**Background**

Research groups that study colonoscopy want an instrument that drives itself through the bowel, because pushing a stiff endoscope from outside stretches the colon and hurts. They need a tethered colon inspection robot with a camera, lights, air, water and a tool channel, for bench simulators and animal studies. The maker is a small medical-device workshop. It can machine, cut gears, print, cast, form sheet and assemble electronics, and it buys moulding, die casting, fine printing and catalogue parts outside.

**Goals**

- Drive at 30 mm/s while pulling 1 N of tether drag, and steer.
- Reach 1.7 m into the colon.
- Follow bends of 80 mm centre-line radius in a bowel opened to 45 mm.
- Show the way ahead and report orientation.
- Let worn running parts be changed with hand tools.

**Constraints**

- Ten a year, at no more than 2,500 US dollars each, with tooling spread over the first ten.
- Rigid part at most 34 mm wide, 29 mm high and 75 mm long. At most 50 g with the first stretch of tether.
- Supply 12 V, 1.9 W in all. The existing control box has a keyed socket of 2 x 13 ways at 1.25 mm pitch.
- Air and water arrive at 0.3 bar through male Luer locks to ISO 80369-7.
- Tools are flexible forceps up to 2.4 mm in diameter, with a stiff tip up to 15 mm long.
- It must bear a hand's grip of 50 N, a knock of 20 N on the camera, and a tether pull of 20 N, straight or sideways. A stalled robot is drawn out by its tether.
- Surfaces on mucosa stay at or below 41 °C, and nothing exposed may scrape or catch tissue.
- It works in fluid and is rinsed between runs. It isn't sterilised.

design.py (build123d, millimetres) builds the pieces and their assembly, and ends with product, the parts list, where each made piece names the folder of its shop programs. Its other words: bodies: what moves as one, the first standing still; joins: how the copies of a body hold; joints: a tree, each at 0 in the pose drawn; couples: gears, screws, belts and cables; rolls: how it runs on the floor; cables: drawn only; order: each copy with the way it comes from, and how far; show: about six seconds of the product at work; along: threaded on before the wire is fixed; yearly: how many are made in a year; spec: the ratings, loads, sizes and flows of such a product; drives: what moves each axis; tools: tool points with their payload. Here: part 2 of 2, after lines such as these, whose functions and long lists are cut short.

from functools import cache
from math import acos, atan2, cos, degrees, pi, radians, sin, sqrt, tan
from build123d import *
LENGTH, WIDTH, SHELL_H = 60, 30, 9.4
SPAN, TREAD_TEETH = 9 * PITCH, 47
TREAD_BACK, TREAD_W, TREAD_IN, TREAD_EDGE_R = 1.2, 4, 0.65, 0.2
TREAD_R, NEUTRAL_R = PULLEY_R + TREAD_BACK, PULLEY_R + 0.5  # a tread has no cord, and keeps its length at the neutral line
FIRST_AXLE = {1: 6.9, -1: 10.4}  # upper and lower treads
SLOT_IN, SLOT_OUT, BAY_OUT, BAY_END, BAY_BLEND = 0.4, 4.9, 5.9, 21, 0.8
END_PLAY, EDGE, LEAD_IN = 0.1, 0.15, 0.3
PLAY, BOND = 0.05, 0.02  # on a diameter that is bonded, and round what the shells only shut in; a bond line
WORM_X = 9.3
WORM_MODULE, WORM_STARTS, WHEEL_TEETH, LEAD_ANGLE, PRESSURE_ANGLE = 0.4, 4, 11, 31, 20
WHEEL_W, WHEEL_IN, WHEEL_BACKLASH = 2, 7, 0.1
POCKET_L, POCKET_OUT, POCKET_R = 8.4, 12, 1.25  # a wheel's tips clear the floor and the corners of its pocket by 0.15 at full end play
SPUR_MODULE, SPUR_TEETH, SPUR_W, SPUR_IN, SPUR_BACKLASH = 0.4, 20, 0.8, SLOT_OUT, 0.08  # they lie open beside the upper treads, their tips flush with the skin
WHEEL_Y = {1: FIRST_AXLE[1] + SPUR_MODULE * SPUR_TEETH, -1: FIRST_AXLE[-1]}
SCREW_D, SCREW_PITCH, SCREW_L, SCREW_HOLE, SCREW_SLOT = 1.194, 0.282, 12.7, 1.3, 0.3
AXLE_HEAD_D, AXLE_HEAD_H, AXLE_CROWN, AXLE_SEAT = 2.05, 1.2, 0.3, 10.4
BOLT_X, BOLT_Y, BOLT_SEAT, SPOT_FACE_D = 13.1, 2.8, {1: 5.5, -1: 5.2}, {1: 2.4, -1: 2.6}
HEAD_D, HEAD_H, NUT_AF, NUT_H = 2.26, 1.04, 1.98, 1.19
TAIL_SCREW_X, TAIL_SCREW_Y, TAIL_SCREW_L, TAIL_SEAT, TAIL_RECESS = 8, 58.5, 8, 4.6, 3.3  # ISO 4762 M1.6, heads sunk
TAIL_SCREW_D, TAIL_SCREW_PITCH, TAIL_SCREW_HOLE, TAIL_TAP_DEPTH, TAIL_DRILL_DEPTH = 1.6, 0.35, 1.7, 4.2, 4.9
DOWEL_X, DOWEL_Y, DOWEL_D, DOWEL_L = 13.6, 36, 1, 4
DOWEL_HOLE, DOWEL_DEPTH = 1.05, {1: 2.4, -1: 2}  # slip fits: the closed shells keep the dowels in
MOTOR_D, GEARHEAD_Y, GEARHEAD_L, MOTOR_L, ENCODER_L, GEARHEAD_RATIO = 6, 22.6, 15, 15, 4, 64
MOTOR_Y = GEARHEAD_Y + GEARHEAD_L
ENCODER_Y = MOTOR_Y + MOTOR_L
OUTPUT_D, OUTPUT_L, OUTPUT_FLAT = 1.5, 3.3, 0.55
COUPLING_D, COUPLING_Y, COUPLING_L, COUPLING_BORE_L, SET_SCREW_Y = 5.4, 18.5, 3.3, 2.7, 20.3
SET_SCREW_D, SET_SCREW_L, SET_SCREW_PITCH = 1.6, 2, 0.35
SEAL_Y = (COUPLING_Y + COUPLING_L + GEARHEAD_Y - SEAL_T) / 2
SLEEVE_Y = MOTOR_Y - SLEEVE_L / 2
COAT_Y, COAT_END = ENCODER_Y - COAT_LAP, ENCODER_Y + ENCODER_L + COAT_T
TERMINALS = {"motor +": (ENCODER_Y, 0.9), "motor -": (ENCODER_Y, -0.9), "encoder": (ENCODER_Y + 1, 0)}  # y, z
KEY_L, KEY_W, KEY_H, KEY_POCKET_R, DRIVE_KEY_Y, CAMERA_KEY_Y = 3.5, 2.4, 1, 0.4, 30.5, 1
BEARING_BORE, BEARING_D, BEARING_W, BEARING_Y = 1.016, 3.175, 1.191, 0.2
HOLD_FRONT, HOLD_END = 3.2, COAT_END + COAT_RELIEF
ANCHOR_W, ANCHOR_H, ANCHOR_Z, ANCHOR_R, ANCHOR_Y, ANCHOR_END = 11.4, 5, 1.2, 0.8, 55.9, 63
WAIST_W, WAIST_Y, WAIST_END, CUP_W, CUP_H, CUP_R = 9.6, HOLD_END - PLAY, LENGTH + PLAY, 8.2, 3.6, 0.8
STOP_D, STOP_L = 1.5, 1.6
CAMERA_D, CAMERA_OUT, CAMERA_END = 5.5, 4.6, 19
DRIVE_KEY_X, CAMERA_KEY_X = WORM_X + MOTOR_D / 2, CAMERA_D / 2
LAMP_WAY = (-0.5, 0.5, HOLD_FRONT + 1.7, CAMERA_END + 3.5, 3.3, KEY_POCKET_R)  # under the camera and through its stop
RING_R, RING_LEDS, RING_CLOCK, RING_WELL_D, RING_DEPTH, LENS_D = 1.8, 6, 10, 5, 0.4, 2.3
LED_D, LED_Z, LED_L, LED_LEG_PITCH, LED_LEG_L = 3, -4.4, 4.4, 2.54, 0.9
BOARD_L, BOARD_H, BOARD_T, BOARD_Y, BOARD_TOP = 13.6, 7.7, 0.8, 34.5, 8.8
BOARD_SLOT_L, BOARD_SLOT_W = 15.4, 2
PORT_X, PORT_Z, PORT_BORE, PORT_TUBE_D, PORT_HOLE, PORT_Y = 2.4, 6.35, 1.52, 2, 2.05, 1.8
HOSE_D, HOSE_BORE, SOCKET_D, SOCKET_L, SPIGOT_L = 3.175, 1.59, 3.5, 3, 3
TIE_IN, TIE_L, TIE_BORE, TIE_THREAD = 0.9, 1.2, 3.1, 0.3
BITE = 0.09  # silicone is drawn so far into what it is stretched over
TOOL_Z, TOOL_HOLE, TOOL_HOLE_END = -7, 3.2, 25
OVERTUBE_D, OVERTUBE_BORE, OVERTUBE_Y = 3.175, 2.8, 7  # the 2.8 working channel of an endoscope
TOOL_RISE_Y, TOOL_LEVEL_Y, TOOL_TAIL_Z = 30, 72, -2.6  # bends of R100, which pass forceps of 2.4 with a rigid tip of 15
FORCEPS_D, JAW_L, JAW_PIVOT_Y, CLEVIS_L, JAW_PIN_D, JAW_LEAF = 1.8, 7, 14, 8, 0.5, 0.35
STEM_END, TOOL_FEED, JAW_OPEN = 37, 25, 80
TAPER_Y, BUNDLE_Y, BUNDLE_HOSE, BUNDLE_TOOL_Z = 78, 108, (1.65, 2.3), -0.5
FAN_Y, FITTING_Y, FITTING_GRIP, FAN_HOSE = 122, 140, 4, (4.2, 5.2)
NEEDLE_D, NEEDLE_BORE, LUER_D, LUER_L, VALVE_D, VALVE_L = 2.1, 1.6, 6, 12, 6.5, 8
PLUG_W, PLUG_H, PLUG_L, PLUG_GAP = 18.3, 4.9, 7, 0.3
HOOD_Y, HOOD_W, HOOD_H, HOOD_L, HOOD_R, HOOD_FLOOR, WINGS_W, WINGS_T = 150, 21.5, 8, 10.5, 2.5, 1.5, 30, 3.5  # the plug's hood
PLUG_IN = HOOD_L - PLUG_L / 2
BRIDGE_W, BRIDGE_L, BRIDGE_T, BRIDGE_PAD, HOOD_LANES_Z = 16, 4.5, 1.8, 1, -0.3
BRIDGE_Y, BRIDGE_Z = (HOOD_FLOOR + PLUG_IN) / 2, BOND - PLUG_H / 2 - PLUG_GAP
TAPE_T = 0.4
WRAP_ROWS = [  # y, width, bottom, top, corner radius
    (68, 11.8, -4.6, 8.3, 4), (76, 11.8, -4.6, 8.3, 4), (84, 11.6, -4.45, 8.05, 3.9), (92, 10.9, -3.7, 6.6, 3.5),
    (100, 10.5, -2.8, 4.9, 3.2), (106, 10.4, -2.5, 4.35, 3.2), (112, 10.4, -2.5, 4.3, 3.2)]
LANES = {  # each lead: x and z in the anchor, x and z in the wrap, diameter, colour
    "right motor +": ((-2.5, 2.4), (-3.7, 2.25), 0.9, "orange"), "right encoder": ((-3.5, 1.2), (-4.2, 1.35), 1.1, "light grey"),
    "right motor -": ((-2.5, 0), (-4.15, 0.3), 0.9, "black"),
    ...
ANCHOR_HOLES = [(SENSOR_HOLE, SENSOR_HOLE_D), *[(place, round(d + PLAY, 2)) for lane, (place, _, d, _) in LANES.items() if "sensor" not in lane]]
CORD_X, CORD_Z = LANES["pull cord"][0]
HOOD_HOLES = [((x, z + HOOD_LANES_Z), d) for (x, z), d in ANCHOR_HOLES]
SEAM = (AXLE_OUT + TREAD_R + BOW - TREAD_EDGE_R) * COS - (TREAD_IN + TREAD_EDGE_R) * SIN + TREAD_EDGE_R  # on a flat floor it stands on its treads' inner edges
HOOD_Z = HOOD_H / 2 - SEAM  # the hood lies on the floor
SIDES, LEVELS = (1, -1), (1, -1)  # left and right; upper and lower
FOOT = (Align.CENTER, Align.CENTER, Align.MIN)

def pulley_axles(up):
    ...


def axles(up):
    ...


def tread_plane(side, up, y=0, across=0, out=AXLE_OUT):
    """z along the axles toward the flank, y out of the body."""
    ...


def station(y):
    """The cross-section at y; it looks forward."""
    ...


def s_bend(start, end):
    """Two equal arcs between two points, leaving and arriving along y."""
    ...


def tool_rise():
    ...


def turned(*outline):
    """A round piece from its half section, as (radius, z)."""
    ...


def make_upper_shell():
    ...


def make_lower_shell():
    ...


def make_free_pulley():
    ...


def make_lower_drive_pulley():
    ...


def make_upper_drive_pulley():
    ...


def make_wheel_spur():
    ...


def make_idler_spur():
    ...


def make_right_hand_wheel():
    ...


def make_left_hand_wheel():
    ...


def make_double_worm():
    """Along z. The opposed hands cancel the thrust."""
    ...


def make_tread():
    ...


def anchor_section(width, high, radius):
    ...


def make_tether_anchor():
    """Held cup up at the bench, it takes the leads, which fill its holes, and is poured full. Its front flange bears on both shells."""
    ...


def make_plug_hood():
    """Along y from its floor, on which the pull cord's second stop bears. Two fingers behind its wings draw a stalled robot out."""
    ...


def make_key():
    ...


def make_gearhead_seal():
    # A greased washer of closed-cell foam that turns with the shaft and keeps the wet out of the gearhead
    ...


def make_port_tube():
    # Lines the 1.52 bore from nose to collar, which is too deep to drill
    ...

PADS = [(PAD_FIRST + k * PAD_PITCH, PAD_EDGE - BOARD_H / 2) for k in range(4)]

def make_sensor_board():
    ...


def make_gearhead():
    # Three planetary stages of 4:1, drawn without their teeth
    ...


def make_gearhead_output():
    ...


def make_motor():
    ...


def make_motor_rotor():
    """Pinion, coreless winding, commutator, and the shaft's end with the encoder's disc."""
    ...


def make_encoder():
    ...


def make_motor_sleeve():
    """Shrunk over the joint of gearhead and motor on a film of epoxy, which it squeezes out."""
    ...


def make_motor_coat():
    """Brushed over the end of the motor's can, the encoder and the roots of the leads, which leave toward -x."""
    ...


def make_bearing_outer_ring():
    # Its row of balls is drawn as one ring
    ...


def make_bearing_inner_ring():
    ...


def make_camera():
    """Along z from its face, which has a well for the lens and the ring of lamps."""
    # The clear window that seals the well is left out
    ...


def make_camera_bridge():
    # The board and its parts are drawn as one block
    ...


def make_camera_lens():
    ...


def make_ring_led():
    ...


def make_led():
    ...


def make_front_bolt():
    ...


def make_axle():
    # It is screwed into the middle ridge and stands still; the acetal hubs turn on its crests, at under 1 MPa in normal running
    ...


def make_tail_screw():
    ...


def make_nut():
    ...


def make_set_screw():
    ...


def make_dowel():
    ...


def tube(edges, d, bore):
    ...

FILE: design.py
def hose(side):
    """Its ends are stretched, and swell, over the port tube and the Luer needle."""
    near, middle, far = (Vector(side * x, 0, z) for x, z in ((PORT_X, PORT_Z), BUNDLE_HOSE, FAN_HOSE))
    point = lambda lane, y: lane + Vector(0, y, 0)
    run = tube([Edge.make_line(point(near, LENGTH - SOCKET_L), point(near, TAPER_Y)), *s_bend(point(near, TAPER_Y), point(middle, BUNDLE_Y)),
                Edge.make_line(point(middle, BUNDLE_Y), point(middle, FAN_Y)), *s_bend(point(middle, FAN_Y), point(far, FITTING_Y - 1)),
                Edge.make_line(point(far, FITTING_Y - 1), point(far, FITTING_Y + FITTING_GRIP))], HOSE_D, HOSE_BORE)
    with BuildPart() as part:
        add(run)
        for lane, y, long, d in ((near, LENGTH - SOCKET_L, SOCKET_L + SPIGOT_L, PORT_TUBE_D), (far, FITTING_Y, FITTING_GRIP, NEEDLE_D)):
            for size, mode in ((sqrt(HOSE_D ** 2 - HOSE_BORE ** 2 + d ** 2), Mode.ADD), (d - BITE, Mode.SUBTRACT)):
                with BuildSketch(station(y)):
                    with Locations((lane.X, lane.Z)):
                        Circle(size / 2)
                extrude(amount=-long, mode=mode)
    return part.part


def make_air_hose():
    return hose(-1)


def make_water_hose():
    return hose(1)


def make_hose_tie():
    # Four turns, drawn as one ring that bites into the hose
    r = TIE_BORE / 2
    return turned((r, 0), (r + TIE_THREAD, 0), (r + TIE_THREAD, TIE_L), (r, TIE_L))


def make_overtube():
    at = lambda y, z: (0, y, z)
    return tube([Edge.make_line(at(OVERTUBE_Y, TOOL_Z), at(TOOL_RISE_Y, TOOL_Z)), *tool_rise(),
                 Edge.make_line(at(TOOL_LEVEL_Y, TOOL_TAIL_Z), at(TAPER_Y, TOOL_TAIL_Z)), *s_bend(at(TAPER_Y, TOOL_TAIL_Z), at(BUNDLE_Y, BUNDLE_TOOL_Z)),
                 Edge.make_line(at(BUNDLE_Y, BUNDLE_TOOL_Z), at(FITTING_Y + FITTING_GRIP, BUNDLE_TOOL_Z))], OVERTUBE_D, OVERTUBE_BORE)


def make_potting():
    """Fills the anchor's cup round the leads and the pull cord."""
    cup = anchor_section(CUP_W - 0.04, CUP_H - 0.04, CUP_R)
    with BuildPart() as part:
        with BuildSketch(station(ANCHOR_END)):
            add(cup)
            for place, d in ANCHOR_HOLES:
                with Locations(place):
                    Circle(d / 2, mode=Mode.SUBTRACT)
        extrude(amount=ANCHOR_END - WAIST_Y)
    return part.part


def make_hood_potting():
    """Grips the leads in the hood, so that their crimps carry no load, covers the camera's bridge, and bonds the plug in."""
    with BuildPart() as part:
        with BuildSketch(station(PLUG_IN)):
            RectangleRounded(PLUG_W + 2 * (PLUG_GAP - BOND), PLUG_H + 2 * (PLUG_GAP - BOND), POCKET_R)
            for place, d in HOOD_HOLES:
                with Locations(place):
                    Circle(d / 2, mode=Mode.SUBTRACT)
        extrude(amount=PLUG_IN - HOOD_FLOOR)
        with BuildSketch(station(HOOD_FLOOR + STOP_L + BOND)):
            with Locations((CORD_X, CORD_Z + HOOD_LANES_Z)):
                Circle(STOP_D / 2 + BOND)
        extrude(amount=STOP_L + BOND, mode=Mode.SUBTRACT)
        with Locations((0, BRIDGE_Y, BRIDGE_Z)):
            Box(BRIDGE_W, BRIDGE_L, BRIDGE_T, align=FOOT, mode=Mode.SUBTRACT)
    return part.part


def make_cord_stop():
    # Crimped on each end of the pull cord, it bears on the floor of the anchor or of the hood
    bore = LANES["pull cord"][2] / 2
    return turned((bore, 0), (STOP_D / 2, 0), (STOP_D / 2, STOP_L), (bore, STOP_L))


def make_wrap():
    # Tape wound tight round the whole bundle, drawn as a smooth sleeve
    with BuildPart() as part:
        for inset, mode in ((0, Mode.ADD), (TAPE_T, Mode.SUBTRACT)):
            for y, width, bottom, top, radius in WRAP_ROWS:
                with BuildSketch(station(y)):
                    with Locations((0, (bottom + top) / 2)):
                        RectangleRounded(width - 2 * inset, top - bottom - 2 * inset, radius - inset)
            loft(mode=mode)
    return part.part


def make_plug():
    # It goes into the control box; its 26 ways take the 23 cores
    with BuildPart() as part:
        for shrink, long in ((0, PLUG_L / 2), (1.4, PLUG_L)):
            with BuildSketch(station(0)):
                RectangleRounded(PLUG_W - shrink, PLUG_H - shrink, 0.5)
            extrude(amount=-long)
        chamfer(part.faces().sort_by(Axis.Y)[-1].edges(), LEAD_IN)
        with Locations((PLUG_W / 4, PLUG_L / 2, PLUG_H / 2 - 0.7)):
            Box(1.2, PLUG_L - 1, 1)
    return part.part


def make_luer():
    # Female Luer lock, ISO 80369-7, for the air and the water pump
    bore, needle, r = NEEDLE_BORE / 2, NEEDLE_D / 2, LUER_D / 2
    hub = turned((bore, -FITTING_GRIP), (needle, -FITTING_GRIP), (needle, 0), (r - 1, 0), (r, 3), (r, LUER_L), (2.15, LUER_L), (1.9, LUER_L - 8), (bore, LUER_L - 9))
    with BuildPart() as part:
        add(hub)
        with BuildSketch(Plane.XY.offset(LUER_L)):
            Rectangle(2.5, 7.8)
            Circle(r - 0.3, mode=Mode.SUBTRACT)
        extrude(amount=-1.2)
    return part.part


def make_biopsy_valve():
    # The forceps go in here; its slit shuts round their sheath, and by itself when they are out
    grip, sheath, r = (OVERTUBE_D - BITE) / 2, FORCEPS_D / 2, VALVE_D / 2
    return turned((grip, 0), (r - 0.8, 0), (r, 0.8), (r, VALVE_L), (r - 1, VALVE_L), (sheath, VALVE_L - 1.5), (sheath, VALVE_L - 2.5),
                  (OVERTUBE_BORE / 2, VALVE_L - 3), (OVERTUBE_BORE / 2, FITTING_GRIP), (grip, FITTING_GRIP))


def make_forceps_stem():
    """Clevis and the first length of coil sheath, along y from the jaws' pin."""
    r, long = FORCEPS_D / 2, STEM_END - JAW_PIVOT_Y
    with BuildPart() as part:
        with BuildSketch():
            with BuildLine():
                coils = [(r - 0.12 * (k % 2), CLEVIS_L + 0.3 * k) for k in range(int((long - CLEVIS_L) / 0.3))]
                Polyline((r, 0), *coils, (r, long), (0, long), (0, -r))
                RadiusArc((0, -r), (r, 0), -r)
            make_face()
        revolve(axis=Axis.Y)
        Box(FORCEPS_D, CLEVIS_L, 2 * JAW_LEAF + 0.12, mode=Mode.SUBTRACT)
        Cylinder(JAW_PIN_D / 2, r + JAW_LEAF)
    return part.part


def forceps_jaw(stagger):
    """A toothed half-round jaw on a flat lever."""
    r, root = FORCEPS_D / 2, 1.2
    with BuildPart() as part:
        with BuildSketch(station(-root)):
            Circle(r)
        extrude(amount=JAW_L - root)
        fillet(part.edges().sort_by(Axis.Y)[0], 0.8 * r)
        split(bisect_by=Plane.YZ.offset(0.01))
        with BuildSketch(Plane.XY.offset(-r)):
            with Locations((0, stagger - JAW_L / 2 - 0.8)), GridLocations(0, 1, 1, 4):
                Rectangle(0.5, 0.5, rotation=45)
        extrude(amount=2 * r, mode=Mode.SUBTRACT)
        with BuildSketch(Plane.XY.offset(0.02)):
            Circle(0.6)
            Polygon((0.01, -root - 0.3), (0.6, -root - 0.3), (0.6, 0), (0.25, 1.1), (-0.25, 1.1), (-0.5, 0), align=None)
            Circle(JAW_PIN_D / 2 + 0.02, mode=Mode.SUBTRACT)
        extrude(amount=JAW_LEAF)
    return part.part


def make_left_jaw():
    return forceps_jaw(0)


def make_right_jaw():
    return forceps_jaw(0.5)


# Places

def at(x, y, z):
    """A point given from the seam, over the floor."""
    return [x, y, z + SEAM]


def lengthwise(x, y, z=0):
    """Turns a piece's z along the robot's y."""
    return Location(at(x, y, z), (-90, 0, 0))


def on_axle(side, up, y, across=0, turn=0):
    return Pos(0, 0, SEAM) * tread_plane(side, up, y, across).location * Rot(0, 0, turn)


BOARD_PLACE = Plane(at(0.02 - BOARD_SLOT_W / 2, BOARD_Y, BOARD_TOP - BOARD_H / 2), x_dir=(0, 1, 0), z_dir=(1, 0, 0)).location
TREADS = [(side, up) for up in LEVELS for side in SIDES]
FREE_PULLEYS = [(side, up, y) for side, up in TREADS for y in pulley_axles(up)[1:]]
AXLES = [(side, up, y) for side, up in TREADS for y in axles(up)]
KEYS = [*[(side, DRIVE_KEY_X, DRIVE_KEY_Y) for side in SIDES], (1, CAMERA_KEY_X, CAMERA_KEY_Y)]
# Where the wheels stand in mesh with the left and the right worm
LOWER_TURN, UPPER_TURN = {1: 0, -1: (1 + 2 / 3) * 360 / WHEEL_TEETH}, {1: 0, -1: (3 + 1 / 3) * 360 / WHEEL_TEETH}
IDLER_TURN = {side: -(turn % (360 / SPUR_TEETH)) for side, turn in UPPER_TURN.items()}
MIDDLE_TURN = 180  # a groove of the middle pulley takes the tooth in the middle of the inner run

if __name__ == "__main__":
    seam = Location(at(0, 0, 0))
    worm, set_screw, axle, tread = make_double_worm(), make_set_screw(), make_axle(), make_tread()
    gearhead, output, motor, rotor, encoder = make_gearhead(), make_gearhead_output(), make_motor(), make_motor_rotor(), make_encoder()
    outer_ring, inner_ring = make_bearing_outer_ring(), make_bearing_inner_ring()
    right_hand_wheel, left_hand_wheel, wheel_spur, idler_spur = make_right_hand_wheel(), make_left_hand_wheel(), make_wheel_spur(), make_idler_spur()
    lower_drive_pulley, upper_drive_pulley, free_pulley = make_lower_drive_pulley(), make_upper_drive_pulley(), make_free_pulley()
    front_bolt, nut, tail_screw, dowel = make_front_bolt(), make_nut(), make_tail_screw(), make_dowel()
    led, ring_led, port_tube, seal = make_led(), make_ring_led(), make_port_tube(), make_gearhead_seal()
    coat, luer, tie = make_motor_coat(), make_luer(), make_hose_tie()
    sleeve, key, cord_stop = make_motor_sleeve(), make_key(), make_cord_stop()
    hood = Location(at(0, HOOD_Y, HOOD_Z))
    assembly = Compound(children=[
        seam * make_lower_shell(),  # Lower shell-1
        seam * make_upper_shell(),  # Upper shell-1
        *[lengthwise(side * WORM_X, GEARHEAD_Y) * gearhead for side in SIDES],  # Gearhead
        *[lengthwise(side * WORM_X, GEARHEAD_Y) * output for side in SIDES],  # Gearhead output
        *[lengthwise(side * WORM_X, MOTOR_Y) * motor for side in SIDES],  # Motor
        *[lengthwise(side * WORM_X, MOTOR_Y) * rotor for side in SIDES],  # Motor rotor
        *[lengthwise(side * WORM_X, ENCODER_Y) * encoder for side in SIDES],  # Encoder
        *[lengthwise(side * WORM_X, SLEEVE_Y) * sleeve for side in SIDES],  # Motor sleeve
        *[lengthwise(side * x, y) * Rot(0, 0, 90 - 90 * side) * key for side, x, y in KEYS],  # Key
        *[lengthwise(side * WORM_X, COAT_Y) * Rot(0, 0, 90 - 90 * side) * coat for side in SIDES],  # Motor coat
        *[lengthwise(side * WORM_X, SEAL_Y) * seal for side in SIDES],  # Gearhead seal
        *[lengthwise(side * WORM_X, 0) * worm for side in SIDES],  # Double worm
        *[Location(at(side * WORM_X + OUTPUT_FLAT + SET_SCREW_L, SET_SCREW_Y, 0), (0, 90, 0)) * set_screw for side in SIDES],  # Set screw
        *[lengthwise(side * WORM_X, BEARING_Y) * outer_ring for side in SIDES],  # Bearing outer ring
        *[lengthwise(side * WORM_X, BEARING_Y) * inner_ring for side in SIDES],  # Bearing inner ring
        *[on_axle(side, -1, WHEEL_Y[-1], WHEEL_IN, LOWER_TURN[side]) * right_hand_wheel for side in SIDES],  # Right-hand wheel
        *[on_axle(side, 1, WHEEL_Y[1], WHEEL_IN, UPPER_TURN[side]) * left_hand_wheel for side in SIDES],  # Left-hand wheel
        *[on_axle(side, 1, WHEEL_Y[1], 0, UPPER_TURN[side]) * wheel_spur for side in SIDES],  # Wheel spur
        *[on_axle(side, 1, FIRST_AXLE[1], SPUR_IN, IDLER_TURN[side]) * idler_spur for side in SIDES],  # Idler spur
        *[on_axle(side, 1, FIRST_AXLE[1], 0, IDLER_TURN[side]) * upper_drive_pulley for side in SIDES],  # Upper drive pulley
        *[on_axle(side, -1, FIRST_AXLE[-1], 0, LOWER_TURN[side]) * lower_drive_pulley for side in SIDES],  # Lower drive pulley
        *[on_axle(side, up, y, 0, MIDDLE_TURN * (y == pulley_axles(up)[1])) * free_pulley for side, up, y in FREE_PULLEYS],  # Free pulley
        *[on_axle(side, up, FIRST_AXLE[up] + SPAN, TREAD_IN) * tread for side, up in TREADS],  # Tread
        *[on_axle(*place, AXLE_SEAT) * axle for place in AXLES],  # Axle
        *[Location(at(side * BOLT_X, BOLT_Y, BOLT_SEAT[1]), (0, 0, 60)) * front_bolt for side in SIDES],  # Front bolt
        *[Location(at(side * BOLT_X, BOLT_Y, -BOLT_SEAT[-1] - NUT_H)) * nut for side in SIDES],  # Nut
        *[Location(at(side * TAIL_SCREW_X, TAIL_SCREW_Y, -TAIL_SEAT), (180, 0, 0)) * tail_screw for side in SIDES],  # Tail screw
        *[Location(at(side * DOWEL_X, DOWEL_Y, -DOWEL_DEPTH[-1])) * dowel for side in SIDES],  # Dowel
        lengthwise(0, -CAMERA_OUT) * make_camera(),  # Camera-1
        lengthwise(0, -CAMERA_OUT) * make_camera_lens(),  # Camera lens-1
        *[lengthwise(0, -CAMERA_OUT) * place * ring_led for place in PolarLocations(RING_R, RING_LEDS, -RING_CLOCK)],  # Ring LED
        *[Location(at(side * WORM_X, HOLD_FRONT, LED_Z), (90, 0, 0)) * led for side in SIDES],  # LED
        BOARD_PLACE * make_sensor_board(),  # Sensor board-1
        *[lengthwise(side * PORT_X, PORT_Y, PORT_Z) * port_tube for side in SIDES],  # Port tube
        seam * make_air_hose(),  # Air hose-1
        seam * make_water_hose(),  # Water hose-1
        *[lengthwise(side * x, y + TIE_IN, z) * tie for x, z, y in ((PORT_X, PORT_Z, LENGTH), (*FAN_HOSE, FITTING_Y)) for side in SIDES],  # Hose tie
        seam * make_overtube(),  # Overtube-1
        Location(at(0, JAW_PIVOT_Y, TOOL_Z)) * make_forceps_stem(),  # Forceps stem-1
        Location(at(0, JAW_PIVOT_Y, TOOL_Z)) * make_left_jaw(),  # Left jaw-1
        Location(at(0, JAW_PIVOT_Y, TOOL_Z), (0, 180, 0)) * make_right_jaw(),  # Right jaw-1
        seam * make_tether_anchor(),  # Tether anchor-1
        lengthwise(CORD_X, ANCHOR_Y - STOP_L, CORD_Z) * cord_stop,  # Cord stop-1
        lengthwise(CORD_X, HOOD_Y + HOOD_FLOOR, HOOD_Z + CORD_Z + HOOD_LANES_Z) * cord_stop,  # Cord stop-2
        seam * make_potting(),  # Potting-1
        seam * make_wrap(),  # Tether wrap-1
        hood * make_plug_hood(),  # Plug hood-1
        hood * Pos(0, BRIDGE_Y, BRIDGE_Z) * make_camera_bridge(),  # Camera bridge-1
        hood * make_hood_potting(),  # Hood potting-1
        hood * Pos(0, PLUG_IN, 0) * make_plug(),  # Tether plug-1
        *[lengthwise(side * FAN_HOSE[0], FITTING_Y + FITTING_GRIP, FAN_HOSE[1]) * luer for side in SIDES],  # Luer fitting
        lengthwise(0, FITTING_Y, BUNDLE_TOOL_Z) * make_biopsy_valve(),  # Biopsy valve-1
    ])


# The product

SIDE_NAME, LEVEL_NAME = {1: "left", -1: "right"}, {1: "upper", -1: "lower"}
NUMBER = {1: 1, -1: 2}
DRIVE_UNIT = "6 mm coreless DC motor 4.5 V 0.12 W with 64:1 planetary gearbox and 50-line encoder"
CAMERA_UNIT = "5.5 mm head of a split USB CMOS inspection camera, 0.08 W with its six LEDs"
BEARING_UNIT = "stainless ball bearing R09 1.016 x 3.175 x 1.191"
FORCEPS_UNIT = "endoscopic alligator biopsy forceps 1.8 mm"
IVORY, PALE, DARK, AMBER, WORM_RATIO = "#e8e1cb plastic", "#cfd0d2 plastic", "#4a4844 plastic", "#b8681e plastic", WORM_STARTS / WHEEL_TEETH
MOTOR_RPM, MOTOR_STALL, GEARHEAD_EFFICIENCY = 20000, 0.00022, 0.7  # unloaded; N m
PEAK = MOTOR_STALL * GEARHEAD_RATIO * GEARHEAD_EFFICIENCY


def copies(piece, count):
    return [f"{piece}-{k + 1}" for k in range(count)]


def thread(male, start, end, d=SCREW_D, pitch=SCREW_PITCH):
    return {"male": male, "d": d, "pitch": pitch, "from": list(start), "to": list(end)}


def ridge_threads(up):
    ends = lambda side, y: [tread_plane(side, up, y, across).origin for across in (SLOT_IN, AXLE_SEAT - SCREW_L)]
    return [thread(False, *ends(side, y)) for side in SIDES for y in axles(up)]


def made(folder, material, finish, **more):
    return {"folder": folder, "material": material, "finish": finish, **more}


def bought(name, material, finish, grams, **more):
    return {"bought": name, "material": material, "finish": finish, "grams": grams, **more}


pieces = {
    "Lower shell": made("lower_shell", "ABS", IVORY, threads=ridge_threads(-1)),
    "Upper shell": made("upper_shell", "ABS", IVORY, threads=ridge_threads(1) + [
        thread(False, (x, TAIL_SCREW_Y, 0), (x, TAIL_SCREW_Y, TAIL_TAP_DEPTH), TAIL_SCREW_D, TAIL_SCREW_PITCH) for x in (TAIL_SCREW_X, -TAIL_SCREW_X)]),
    "Double worm": made("double_worm", "stainless steel 303", "stainless steel"),
    "Right-hand wheel": made("right_hand_wheel", "acetal (POM)", DARK),
    "Left-hand wheel": made("left_hand_wheel", "acetal (POM)", DARK),
    "Wheel spur": made("wheel_spur", "acetal (POM)", DARK),
    "Idler spur": made("idler_spur", "PPSU", DARK),
    "Upper drive pulley": made("upper_drive_pulley", "acetal (POM)", PALE),
    "Lower drive pulley": made("lower_drive_pulley", "acetal (POM)", PALE),
    "Free pulley": made("free_pulley", "acetal (POM)", PALE),
    "Tread": made("tread", "silicone", "clear"),
    "Tether anchor": made("tether_anchor", "PPSU", AMBER),
    "Plug hood": made("plug_hood", "ABS", DARK),
    "Key": made("key", "ABS", DARK),
    "Gearhead seal": made("gearhead_seal", "foam", "black rubber"),
    "Port tube": made("port_tube", "PPSU", IVORY),
    "Sensor board": made("sensor_board", "FR4", "#8c1c16 plastic"),
    "Gearhead": bought(DRIVE_UNIT, "steel", "stainless steel", 1.8),
    "Gearhead output": bought(DRIVE_UNIT, "stainless steel", "stainless steel", 0.9),
    "Motor": bought(DRIVE_UNIT, "steel", "nickel", 1.4),
    "Motor rotor": bought(DRIVE_UNIT, "copper", "copper", 0.6),
    "Encoder": bought(DRIVE_UNIT, "plastic", "black plastic", 0.3),
    "Motor sleeve": bought("medical polyester heat-shrink tube 6.35 x 0.05", "PET", "clear", 0.02),
    "Motor coat": bought("non-sag two-part epoxy resin", "epoxy", "clear", 0.02),
    "Bearing outer ring": bought(BEARING_UNIT, "stainless steel", "blackened steel", 0.04),
    "Bearing inner ring": bought(BEARING_UNIT, "stainless steel", "blackened steel", 0.01),
    "Set screw": {"bought": "ISO4026 M1.6x2", "finish": "stainless steel"},
    "Dowel": {"bought": "ISO2338 1x4", "finish": "stainless steel"},
    "Front bolt": bought("brass slotted round head screw 00-90 x 1/2 inch", "brass", "brass", 0.15, threads=[thread(True, (0, 0, 0), (0, 0, -SCREW_L))]),
    "Axle": bought("brass slotted fillister head screw 00-90 x 1/2 inch", "brass", "brass", 0.12, threads=[thread(True, (0, 0, 0), (0, 0, -SCREW_L))]),
    "Tail screw": {"bought": "ISO4762 M1.6x8", "finish": "stainless steel"},
    "Nut": bought("brass hexagon nut 00-90, 5/64 x 3/64 inch", "brass", "brass", 0.02, threads=[thread(False, (0, 0, 0), (0, 0, NUT_H))]),
    "Camera": bought(CAMERA_UNIT, "aluminium", "#15172b paint", 1.3),
    "Camera bridge": bought("bridge board of a split USB CMOS inspection camera, 5 V 0.5 W with its head", "FR4", "green plastic", 0.2),
    "Camera lens": bought(CAMERA_UNIT, "glass", "#20284a plastic", 0.01),
    "Ring LED": bought(CAMERA_UNIT, "epoxy", "white plastic", 0.001),
    "LED": bought("white flangeless LED, 3 mm, 3.2 V 20 mA", "epoxy", "clear", 0.06),
    "Air hose": bought("silicone hose 3.175 x 1.59", "silicone", "clear", 0.5, tube=HOSE_D),
    "Water hose": bought("silicone hose 3.175 x 1.59", "silicone", "clear", 0.5, tube=HOSE_D),
    "Hose tie": bought("braided polyester twine 0.3", "twine", "white plastic", 0.005),
    "Overtube": bought("blue braided nylon catheter tube 3.175 x 2.8", "nylon", "#2446b4 plastic", 0.3, flexible=True),
    "Forceps stem": bought(FORCEPS_UNIT, "stainless steel", "stainless steel", 0.3),
    "Left jaw": bought(FORCEPS_UNIT, "stainless steel", "stainless steel", 0.05),
    "Right jaw": bought(FORCEPS_UNIT, "stainless steel", "stainless steel", 0.05),
    "Potting": bought("two-part epoxy potting resin", "epoxy", AMBER, 0.14),
    "Hood potting": bought("two-part epoxy potting resin", "epoxy", AMBER, 0.6),
    "Cord stop": bought("brass crimp sleeve 1.5 x 1.6 for 0.5 cord", "brass", "brass", 0.02),
    "Tether wrap": bought("black self-adhesive rubber tape 19 x 0.2", "rubber", "black rubber", 0.75),
    "Tether plug": bought("keyed crimp plug, 2 x 13 ways at 1.25 pitch, 2 A", "plastic", "black plastic", 0.6),
    "Luer fitting": bought("blunt 14-gauge needle with female Luer lock hub", "PP", "white plastic", 0.25),
    "Biopsy valve": bought("slit biopsy valve cap for a 2.8 channel", "silicone", "black rubber", 0.22),
}

bodies, joints, couples, drives = {"frame": ["Lower shell-1"]}, [], [], []
joins = [
    # Epoxy, which also covers the board and every solder joint against the wet
    ["Key-3", "Camera-1", "glue"], ["Sensor board-1", "Upper shell-1", "glue"], ["Overtube-1", "Lower shell-1", "glue"],
    # Anchor, camera, drives and bearings are bonded to neither shell. With the tape off and the four screws out, they lift out together
    # on the lamps' long leads, and every tread, pulley and wheel comes out after its axle
    ["Potting-1", "Tether anchor-1", "glue"], ["Hood potting-1", "Plug hood-1", "glue"], ["Hood potting-1", "Tether plug-1", "glue"],
    ["Camera bridge-1", "Plug hood-1", "glue"],
    # Each hose is stretched 26% over its port tube, slides on into its socket, and is tied behind the collar and on its Luer fitting
    ["Air hose-1", "Port tube-2", "press"], ["Water hose-1", "Port tube-1", "press"],
    *[[tie, hose_copy, "tie"] for tie, hose_copy in zip(copies("Hose tie", 4), 2 * ["Water hose-1", "Air hose-1"])],
    ["Luer fitting-2", "Air hose-1", "press"], ["Luer fitting-1", "Water hose-1", "press"], ["Biopsy valve-1", "Overtube-1", "press"],
    # The tape sticks to all that it is wound on; one tube is named for the bundle
    ["Tether wrap-1", "Overtube-1", "glue"],
    # The axles are only run home, and a drop of removable thread lock for plastics keeps them there
    *[[axle_copy, f"{LEVEL_NAME[up].title()} shell-1", "glue"] for axle_copy, (_, up, _) in zip(copies("Axle", len(AXLES)), AXLES)]]


def hinge(name, moving, point, axis, on="frame", **more):
    bodies[name] = moving
    joints.append({"name": name, "type": "hinge", "on": on, "moves": name, "at": point, "axis": list(axis), **more})


def pulley_hinge(name, moving, side, up, y):
    """A positive turn moves the tread's outer run to the rear."""
    plane = tread_plane(side, up, y, TREAD_IN + TREAD_W / 2)
    hinge(name, moving, at(*plane.origin), plane.y_dir.cross(Vector(0, 1, 0)))


def free_pulleys(side, up):
    return [f"Free pulley-{k + 1}" for k, place in enumerate(FREE_PULLEYS) if place[:2] == (side, up)]


def tread_copy(side, up):
    return f"Tread-{TREADS.index((side, up)) + 1}"


def drive_pulley(side, up):
    return f"{LEVEL_NAME[up].title()} drive pulley-{NUMBER[side]}"

for side in SIDES:
    name, k = SIDE_NAME[side], NUMBER[side]
    hinge(f"{name} drive", [f"Double worm-{k}", f"Set screw-{k}", f"Gearhead seal-{k}", f"Gearhead output-{k}", f"Bearing inner ring-{k}"], at(side * WORM_X, WHEEL_Y[-1], 0), (0, 1, 0))
    hinge(f"{name} rotor", [f"Motor rotor-{k}"], at(side * WORM_X, MOTOR_Y, 0), (0, 1, 0))
    pulley_hinge(f"{name} lower pulley", [drive_pulley(side, -1), f"Right-hand wheel-{k}"], side, -1, FIRST_AXLE[-1])
    pulley_hinge(f"{name} upper wheel", [f"Wheel spur-{k}", f"Left-hand wheel-{k}"], side, 1, WHEEL_Y[1])
    pulley_hinge(f"{name} upper pulley", [drive_pulley(side, 1), f"Idler spur-{k}"], side, 1, FIRST_AXLE[1])
    couples += [
        {"follows": f"{name} rotor", "drive": f"{name} drive", "ratio": GEARHEAD_RATIO, "between": [f"Motor rotor-{k}", f"Gearhead output-{k}"], "unit": True},
        {"follows": f"{name} lower pulley", "drive": f"{name} drive", "ratio": WORM_RATIO, "between": [f"Right-hand wheel-{k}", f"Double worm-{k}"]},
        {"follows": f"{name} upper wheel", "drive": f"{name} drive", "ratio": -WORM_RATIO, "between": [f"Left-hand wheel-{k}", f"Double worm-{k}"]},
        {"follows": f"{name} upper pulley", "drive": f"{name} upper wheel", "ratio": -1, "between": [f"Idler spur-{k}", f"Wheel spur-{k}"]}]
    for up in LEVELS:
        for which, free, y in zip(("middle", "rear"), free_pulleys(side, up), pulley_axles(up)[1:]):
            follower = f"{name} {LEVEL_NAME[up]} {which} pulley"
            pulley_hinge(follower, [free], side, up, y)
            couples.append({"follows": follower, "drive": f"{name} {LEVEL_NAME[up]} pulley", "between": [drive_pulley(side, up), free], "belt": tread_copy(side, up)})
    # 312 rpm at the worm and 114 at the pulleys: the treads run up to 53 mm/s, and both sides together pull 1.2 N.
    # At an estimated wet friction of 0.4, the pillars pass that pull to a bowel that presses on the four treads with 3 N
    drives.append({"joint": f"{name} drive", "by": [f"Motor-{k}", f"Motor rotor-{k}"], "rated": PEAK / 2, "peak": PEAK, "speed": MOTOR_RPM * 6 / GEARHEAD_RATIO})
    joins += [
        # The hexagons carry the torque, and the shell's wall keeps each wheel on its hub
        [f"Right-hand wheel-{k}", drive_pulley(side, -1), "press"], [f"Left-hand wheel-{k}", f"Wheel spur-{k}", "press"], [f"Idler spur-{k}", drive_pulley(side, 1), "press"],
        # Retaining compound and thread lock on steel; removable thread lock on the nut, whose bolt is tightened to 4 mN m (17 N, 9 MPa on its seat)
        [f"Bearing inner ring-{k}", f"Double worm-{k}", "glue"], [f"Set screw-{k}", f"Double worm-{k}", "glue"], [f"Nut-{k}", f"Front bolt-{k}", "glue"],
        [f"LED-{k}", "Lower shell-1", "glue"], [f"Port tube-{k}", "Upper shell-1", "glue"],
        [f"Motor sleeve-{k}", f"Motor-{k}", "glue"], [f"Motor coat-{k}", f"Encoder-{k}", "glue"],
        # The key takes the motor's torque (3.3 N at stall, 0.4 MPa in its bond) and the worm's rearward thrust; a wall takes the forward thrust
        [f"Key-{k}", f"Gearhead-{k}", "glue"]]

# The operator's hand works and holds feed and jaws from the tether's far end, where the forceps also go in and come out;
# only their tip is a piece here, and it goes in and out by the nose
bodies["tool"] = ["Forceps stem-1"]
joints.append({"name": "tool feed", "type": "slide", "on": "frame", "moves": "tool", "at": at(0, JAW_PIVOT_Y, TOOL_Z), "axis": [0, -1, 0],
               "range": [0, STEM_END - OVERTUBE_Y + 4], "comes_out": True})
for side in SIDES:
    hinge(f"{SIDE_NAME[side]} jaw", [f"{SIDE_NAME[side].title()} jaw-1"], at(0, JAW_PIVOT_Y, TOOL_Z), (0, 0, side), on="tool",
          range=[0, JAW_OPEN], after={"tool feed": TOOL_FEED})

# Electrics. The control box stands at the far end of the tether and isn't drawn. It holds the isolated supply, a current limit
# for each rail, the pumps and the air valve; its stop button cuts the motor rail and shuts that valve
#   Motor rail, 4.5 V, 0.12 A at stall for each motor: dual H-bridge with current sensing -> "motor +" and "motor -"
#   Logic rail, 3.3 V, 25 mA: both encoders (four cores each, A and B to the controller's counters),
#       and the sensor board (3V3, GND, and SCL and SDA to the controller's I2C port)
#   Lamp rail, 12 V, 20 mA through the box's 270 ohm resistor and dimming transistor -> "lamp +", both LEDs in series, "lamp -"
#   USB, 5 V, 0.1 A: four cores to the camera's bridge in the hood, and from there supply, ground, clock and video to its head;
#       a fifth core for its ring of LEDs, 20 mA through a resistor in the box, which dims it or puts it out together with the lamps
# The leads lie in the lower ridge, whose walls part them from the treads: the lamps' in the groove under the camera, then all in the trough
cables = []
BACK, FORWARD, LEG_Y, LOOP_Y, LOOP_Z, LAID_Y, RISE_Y, LAID_Z = [0, 1, 0], [0, -1, 0], HOLD_FRONT + 0.7, 30, 0.7, 29, 41, -4
WIRE_Z = 0.25 - LAMP_WAY[4]


def through_tether(lane):
    """Through the anchor, and down the wrap."""
    (x, z), (wrap_x, wrap_z) = LANES[lane][:2]
    return [((x, ANCHOR_Y, z), BACK), ((x, ANCHOR_END + 1, z), BACK), ((wrap_x, TAPER_Y, wrap_z), BACK), ((wrap_x, FAN_Y - 3, wrap_z), BACK)]


def cable(d, finish, stops):
    cables.append({"d": d, "finish": finish, "through": [["frame", at(*point), list(heading)] for point, heading in stops]})


def through_hood(lane, end):
    x, z = LANES[lane][0]
    return [((x, HOOD_Y + y, HOOD_Z + z + HOOD_LANES_Z), BACK) for y in (-1, end)]


def lead(lane, *way, end=PLUG_IN):
    """A lead from its terminal along the way, then through the tether and into the hood."""
    _, _, d, colour = LANES[lane]
    cable(d, f"{colour} plastic", [*way, *through_tether(lane), *through_hood(lane, end)])


for side in SIDES:
    for lane, (y, z) in TERMINALS.items():
        lead(f"{SIDE_NAME[side]} {lane}", ((side * (WORM_X - sqrt(MOTOR_D ** 2 / 4 - z ** 2)), y, z), (-side, 0, 0)))
for side, lane in zip(SIDES, ("lamp +", "lamp -")):
    lead(lane, ((side * (WORM_X + LED_LEG_PITCH / 2 - 0.2), LEG_Y, LED_Z), (-side, 0.6, 0)), ((side * 7, 4.6, LED_Z + 0.2), (-side, 0, 0.3)),
         ((side * 1.6, 4.5, WIRE_Z - 0.2), (-side, 0, 0)),
         *[((side * x, y, z), BACK) for x, y, z in ((0.23, 5.9, WIRE_Z), (0.23, CAMERA_END + 2.5, WIRE_Z), (1.15, 25, LAID_Z), (1.15, RISE_Y, LAID_Z))])
inner_leg = WORM_X - LED_LEG_PITCH / 2 - 0.2
cable(0.4, "yellow plastic", [((x, LEG_Y, z), (-1, 0, 0)) for x, z in ((inner_leg, LED_Z), (4, -3.3), (-4, -3.3), (-inner_leg, LED_Z))])
lead("camera", ((0, CAMERA_END, 0), BACK), ((0, LAID_Y, LAID_Z), BACK), ((0, RISE_Y, LAID_Z), BACK), end=BRIDGE_Y - BRIDGE_PAD)
cable(LANES["camera"][2], "black plastic", [through_hood("camera", y)[-1] for y in (BRIDGE_Y + BRIDGE_PAD, PLUG_IN)])
# The sensor's wires are laced into one strand, which runs forward under the board and turns down into the trough, midway between the treads;
# that lets the upper shell swing up on its hoses
for k, (lane, (u, v)) in enumerate(zip(("sensor 3V3", "sensor GND", "sensor SCL", "sensor SDA"), PADS)):
    pad, x, z = (BOARD_PLACE * Pos(u, v, BOARD_T)).position - Vector(0, 0, SEAM), 0.42 * (k - 1.5), LOOP_Z - 0.42 * k
    r = (z - WIRE_Z) / 2
    lead(lane, (tuple(pad), (1, 0, -0.6)), ((0.4, pad.Y - 2.5, z), FORWARD), ((0.4, LOOP_Y, z), FORWARD),
         ((x, LOOP_Y - r, z - r), (0, 0, -1)), ((x, LOOP_Y, WIRE_Z), BACK), ((x, RISE_Y, WIRE_Z), BACK))
# An aramid cord, which breaks at 300 N, runs from the anchor's stop round the overtube to the hood's. It is cut 20 shorter than the leads
# and stretches 4 under 20 N, so it alone carries a pull on hood or plug
cable(LANES["pull cord"][2], "yellow fabric", [
    ((CORD_X, ANCHOR_Y - STOP_L, CORD_Z), BACK), *through_tether("pull cord"), ((1, FAN_Y + 6, 1.2), (0.2, 1, -0.1)), ((2.1, FAN_Y + 11, -1.2), (0, 1, -0.7)),
    *through_hood("pull cord", HOOD_FLOOR + STOP_L)])
# The forceps' coil sheath, with the jaws' pull wire inside, runs on through the overtube and the biopsy valve to the operator's hand
rise = tool_rise()[0]
sheath = [(TOOL_LEVEL_Y, TOOL_TAIL_Z), (TAPER_Y, TOOL_TAIL_Z), (BUNDLE_Y, BUNDLE_TOOL_Z), (FITTING_Y + VALVE_L, BUNDLE_TOOL_Z)]
cables.append({"d": FORCEPS_D, "finish": "stainless steel", "through": [
    ["tool", at(0, STEM_END, TOOL_Z), BACK], ["frame", at(*rise @ 1), list(rise % 1)], *[["frame", at(0, y, z), BACK] for y, z in sheath]]})


def put(names, way=None, travel=None, **more):
    return {"put": names, **({"from": list(way), "travel": travel} if way else {}), **more}


def tread_set(side, up):
    """Builds a tread with its pulleys and gears, puts it into its slot from inside, and screws in its axles."""
    k, plane, group = NUMBER[side], tread_plane(side, up), f"{SIDE_NAME[side]} {LEVEL_NAME[up]} tread"
    steps = [put([tread_copy(side, up)]), put([drive_pulley(side, up), *free_pulleys(side, up)], plane.z_dir, 10)]
    if up > 0:
        steps += [put([f"Idler spur-{k}"], plane.z_dir, 4), put([f"Wheel spur-{k}"], plane.z_dir, 12), put([f"Left-hand wheel-{k}"], plane.z_dir, 4)]
    else:
        steps += [put([f"Right-hand wheel-{k}"], plane.z_dir, 4)]
    pins = [f"Axle-{n + 1}" for n, place in enumerate(AXLES) if place[:2] == (side, up)]
    return [{"group": group, "steps": steps}, put([f"@{group}"], -plane.y_dir, 25), put(pins, plane.z_dir, 16)]


def drive_set(side):
    k, group = NUMBER[side], f"{SIDE_NAME[side]} drive unit"
    unit = [f"{piece}-{k}" for piece in ("Gearhead", "Gearhead output", "Motor", "Motor rotor", "Encoder")]
    steps = [put(unit), put([f"Motor sleeve-{k}"], FORWARD, 36), put([f"Motor coat-{k}"], in_place="poured"), put([f"Key-{k}"], (side, 0, 0), 3),
             put([f"Gearhead seal-{k}"], (0, -1, 0), 6), put([f"Double worm-{k}"], (0, -1, 0), 6),
             put([f"Set screw-{k}"], (1, 0, 0), 4), put([f"Bearing outer ring-{k}", f"Bearing inner ring-{k}"], (0, -1, 0), 3)]
    return {"group": group, "steps": steps}


order = [
    put(["Lower shell-1"]),
    put(copies("Dowel", 2), (0, 0, 1), 6),
    put(copies("LED", 2), (0, -1, 0), 8),
    put(["Overtube-1"], in_place="threaded"),
    *tread_set(1, -1), *tread_set(-1, -1),
    # Drives, camera and anchor are wired and potted at the bench, in a comb that holds them as they will lie, and go in together from it
    drive_set(1), drive_set(-1),
    {"group": "camera", "steps": [put(["Camera-1", "Camera lens-1", *copies("Ring LED", RING_LEDS)]), put(["Key-3"], (1, 0, 0), 3)]},
    {"group": "anchor", "steps": [put(["Tether anchor-1"]), put(["Cord stop-1"], FORWARD, 4), put(["Potting-1"], in_place="poured")]},
    put(["@left drive unit", "@right drive unit", "@camera", "@anchor"], (0, 0, 1), 10),
    {"group": "top", "steps": [put(["Upper shell-1"]), put(copies("Port tube", 2), (0, 1, 0), 65), put(["Sensor board-1"], (0, 0, -1), 12),
                               *tread_set(1, 1), *tread_set(-1, 1)]},
    put(["@top"], (0, 0, 1), 15),
    put(copies("Front bolt", 2), (0, 0, 1), 18),
    put(copies("Nut", 2), (0, 0, -1), 5),
    put(copies("Tail screw", 2), (0, 0, -1), 14),
    put(["Air hose-1"], (0, 1, 0), 8),
    put(["Water hose-1"], (0, 1, 0), 8),
    put(copies("Luer fitting", 2), BACK, 6),
    put(copies("Hose tie", 4), in_place="tied"),
    put(["Biopsy valve-1"], BACK, 6),
    {"group": "plug", "steps": [put(["Plug hood-1"]), put(["Cord stop-2"], BACK, 10), put(["Camera bridge-1"], BACK, 10),
                                put(["Hood potting-1"], in_place="poured"), put(["Tether plug-1"], BACK, 6)]},
    put(["@plug"], BACK, 6),
    put(["Tether wrap-1"], in_place="wound"),
    put(["Forceps stem-1", "Left jaw-1", "Right jaw-1"], (0, -1, 0), 45),
]

product = {
    "name": "Tethered colonoscopy robot",
    "yearly": 10,
    "pieces": pieces,
    "bodies": bodies,
    "joins": joins,
    "joints": joints,
    "couples": couples,
    "drives": drives,
    "tools": [{"on": "Forceps stem-1", "at": at(0, JAW_PIVOT_Y - JAW_L, TOOL_Z), "payload_kg": 0.005}],
    "rolls": {"along": [0, -1, 0], "wheels": []},
    "cables": cables,
    "order": order,
    "show": [
        {"light": True, "seconds": 0.5},
        {"move": {"left drive": 1440, "right drive": 1440, "roll": round(1440 / 360 * WORM_RATIO * 2 * pi * NEUTRAL_R)}, "seconds": 1.5, "steady": True},
        {"move": {"tool feed": TOOL_FEED}, "seconds": 1},
        {"move": {"left jaw": JAW_OPEN, "right jaw": JAW_OPEN}, "seconds": 0.7},
        {"move": {"left jaw": 0, "right jaw": 0}, "seconds": 0.5},
        {"move": {"tool feed": 0}, "seconds": 0.8},
        {"move": {"left drive": 0, "right drive": 0, "roll": 0}, "seconds": 1.2, "steady": True},
    ],
    "spec": {"grams": 40,
             "size": [WIDTH, None, 23], "volts": 12, "watts": 1.9,
             # A hand's grip, a pull on the tether, straight and round a bend, a knock on the camera, and a stalled motor
             "loads": [{"on": "Upper shell-1", "newtons": 50, "way": [0, 0, -1]}, {"on": "Potting-1", "newtons": 20, "way": BACK},
                       {"on": "Tether anchor-1", "newtons": 20, "way": [1, 0, 0], "at": at(0, ANCHOR_END, ANCHOR_Z)},
                       {"on": "Camera-1", "newtons": 20, "way": BACK}, {"joint": "left drive", "newton_metres": PEAK}],
             "flows": [{"of": medium, "bar": 0.3, "in": at(side * FAN_HOSE[0], FITTING_Y + FITTING_GRIP + LUER_L - 1, FAN_HOSE[1]),
                        "out": at(side * PORT_X, PORT_Y + 1, PORT_Z), "bore": 1.5}
                       for side, medium in zip(SIDES, ("water", "air"))]},
}
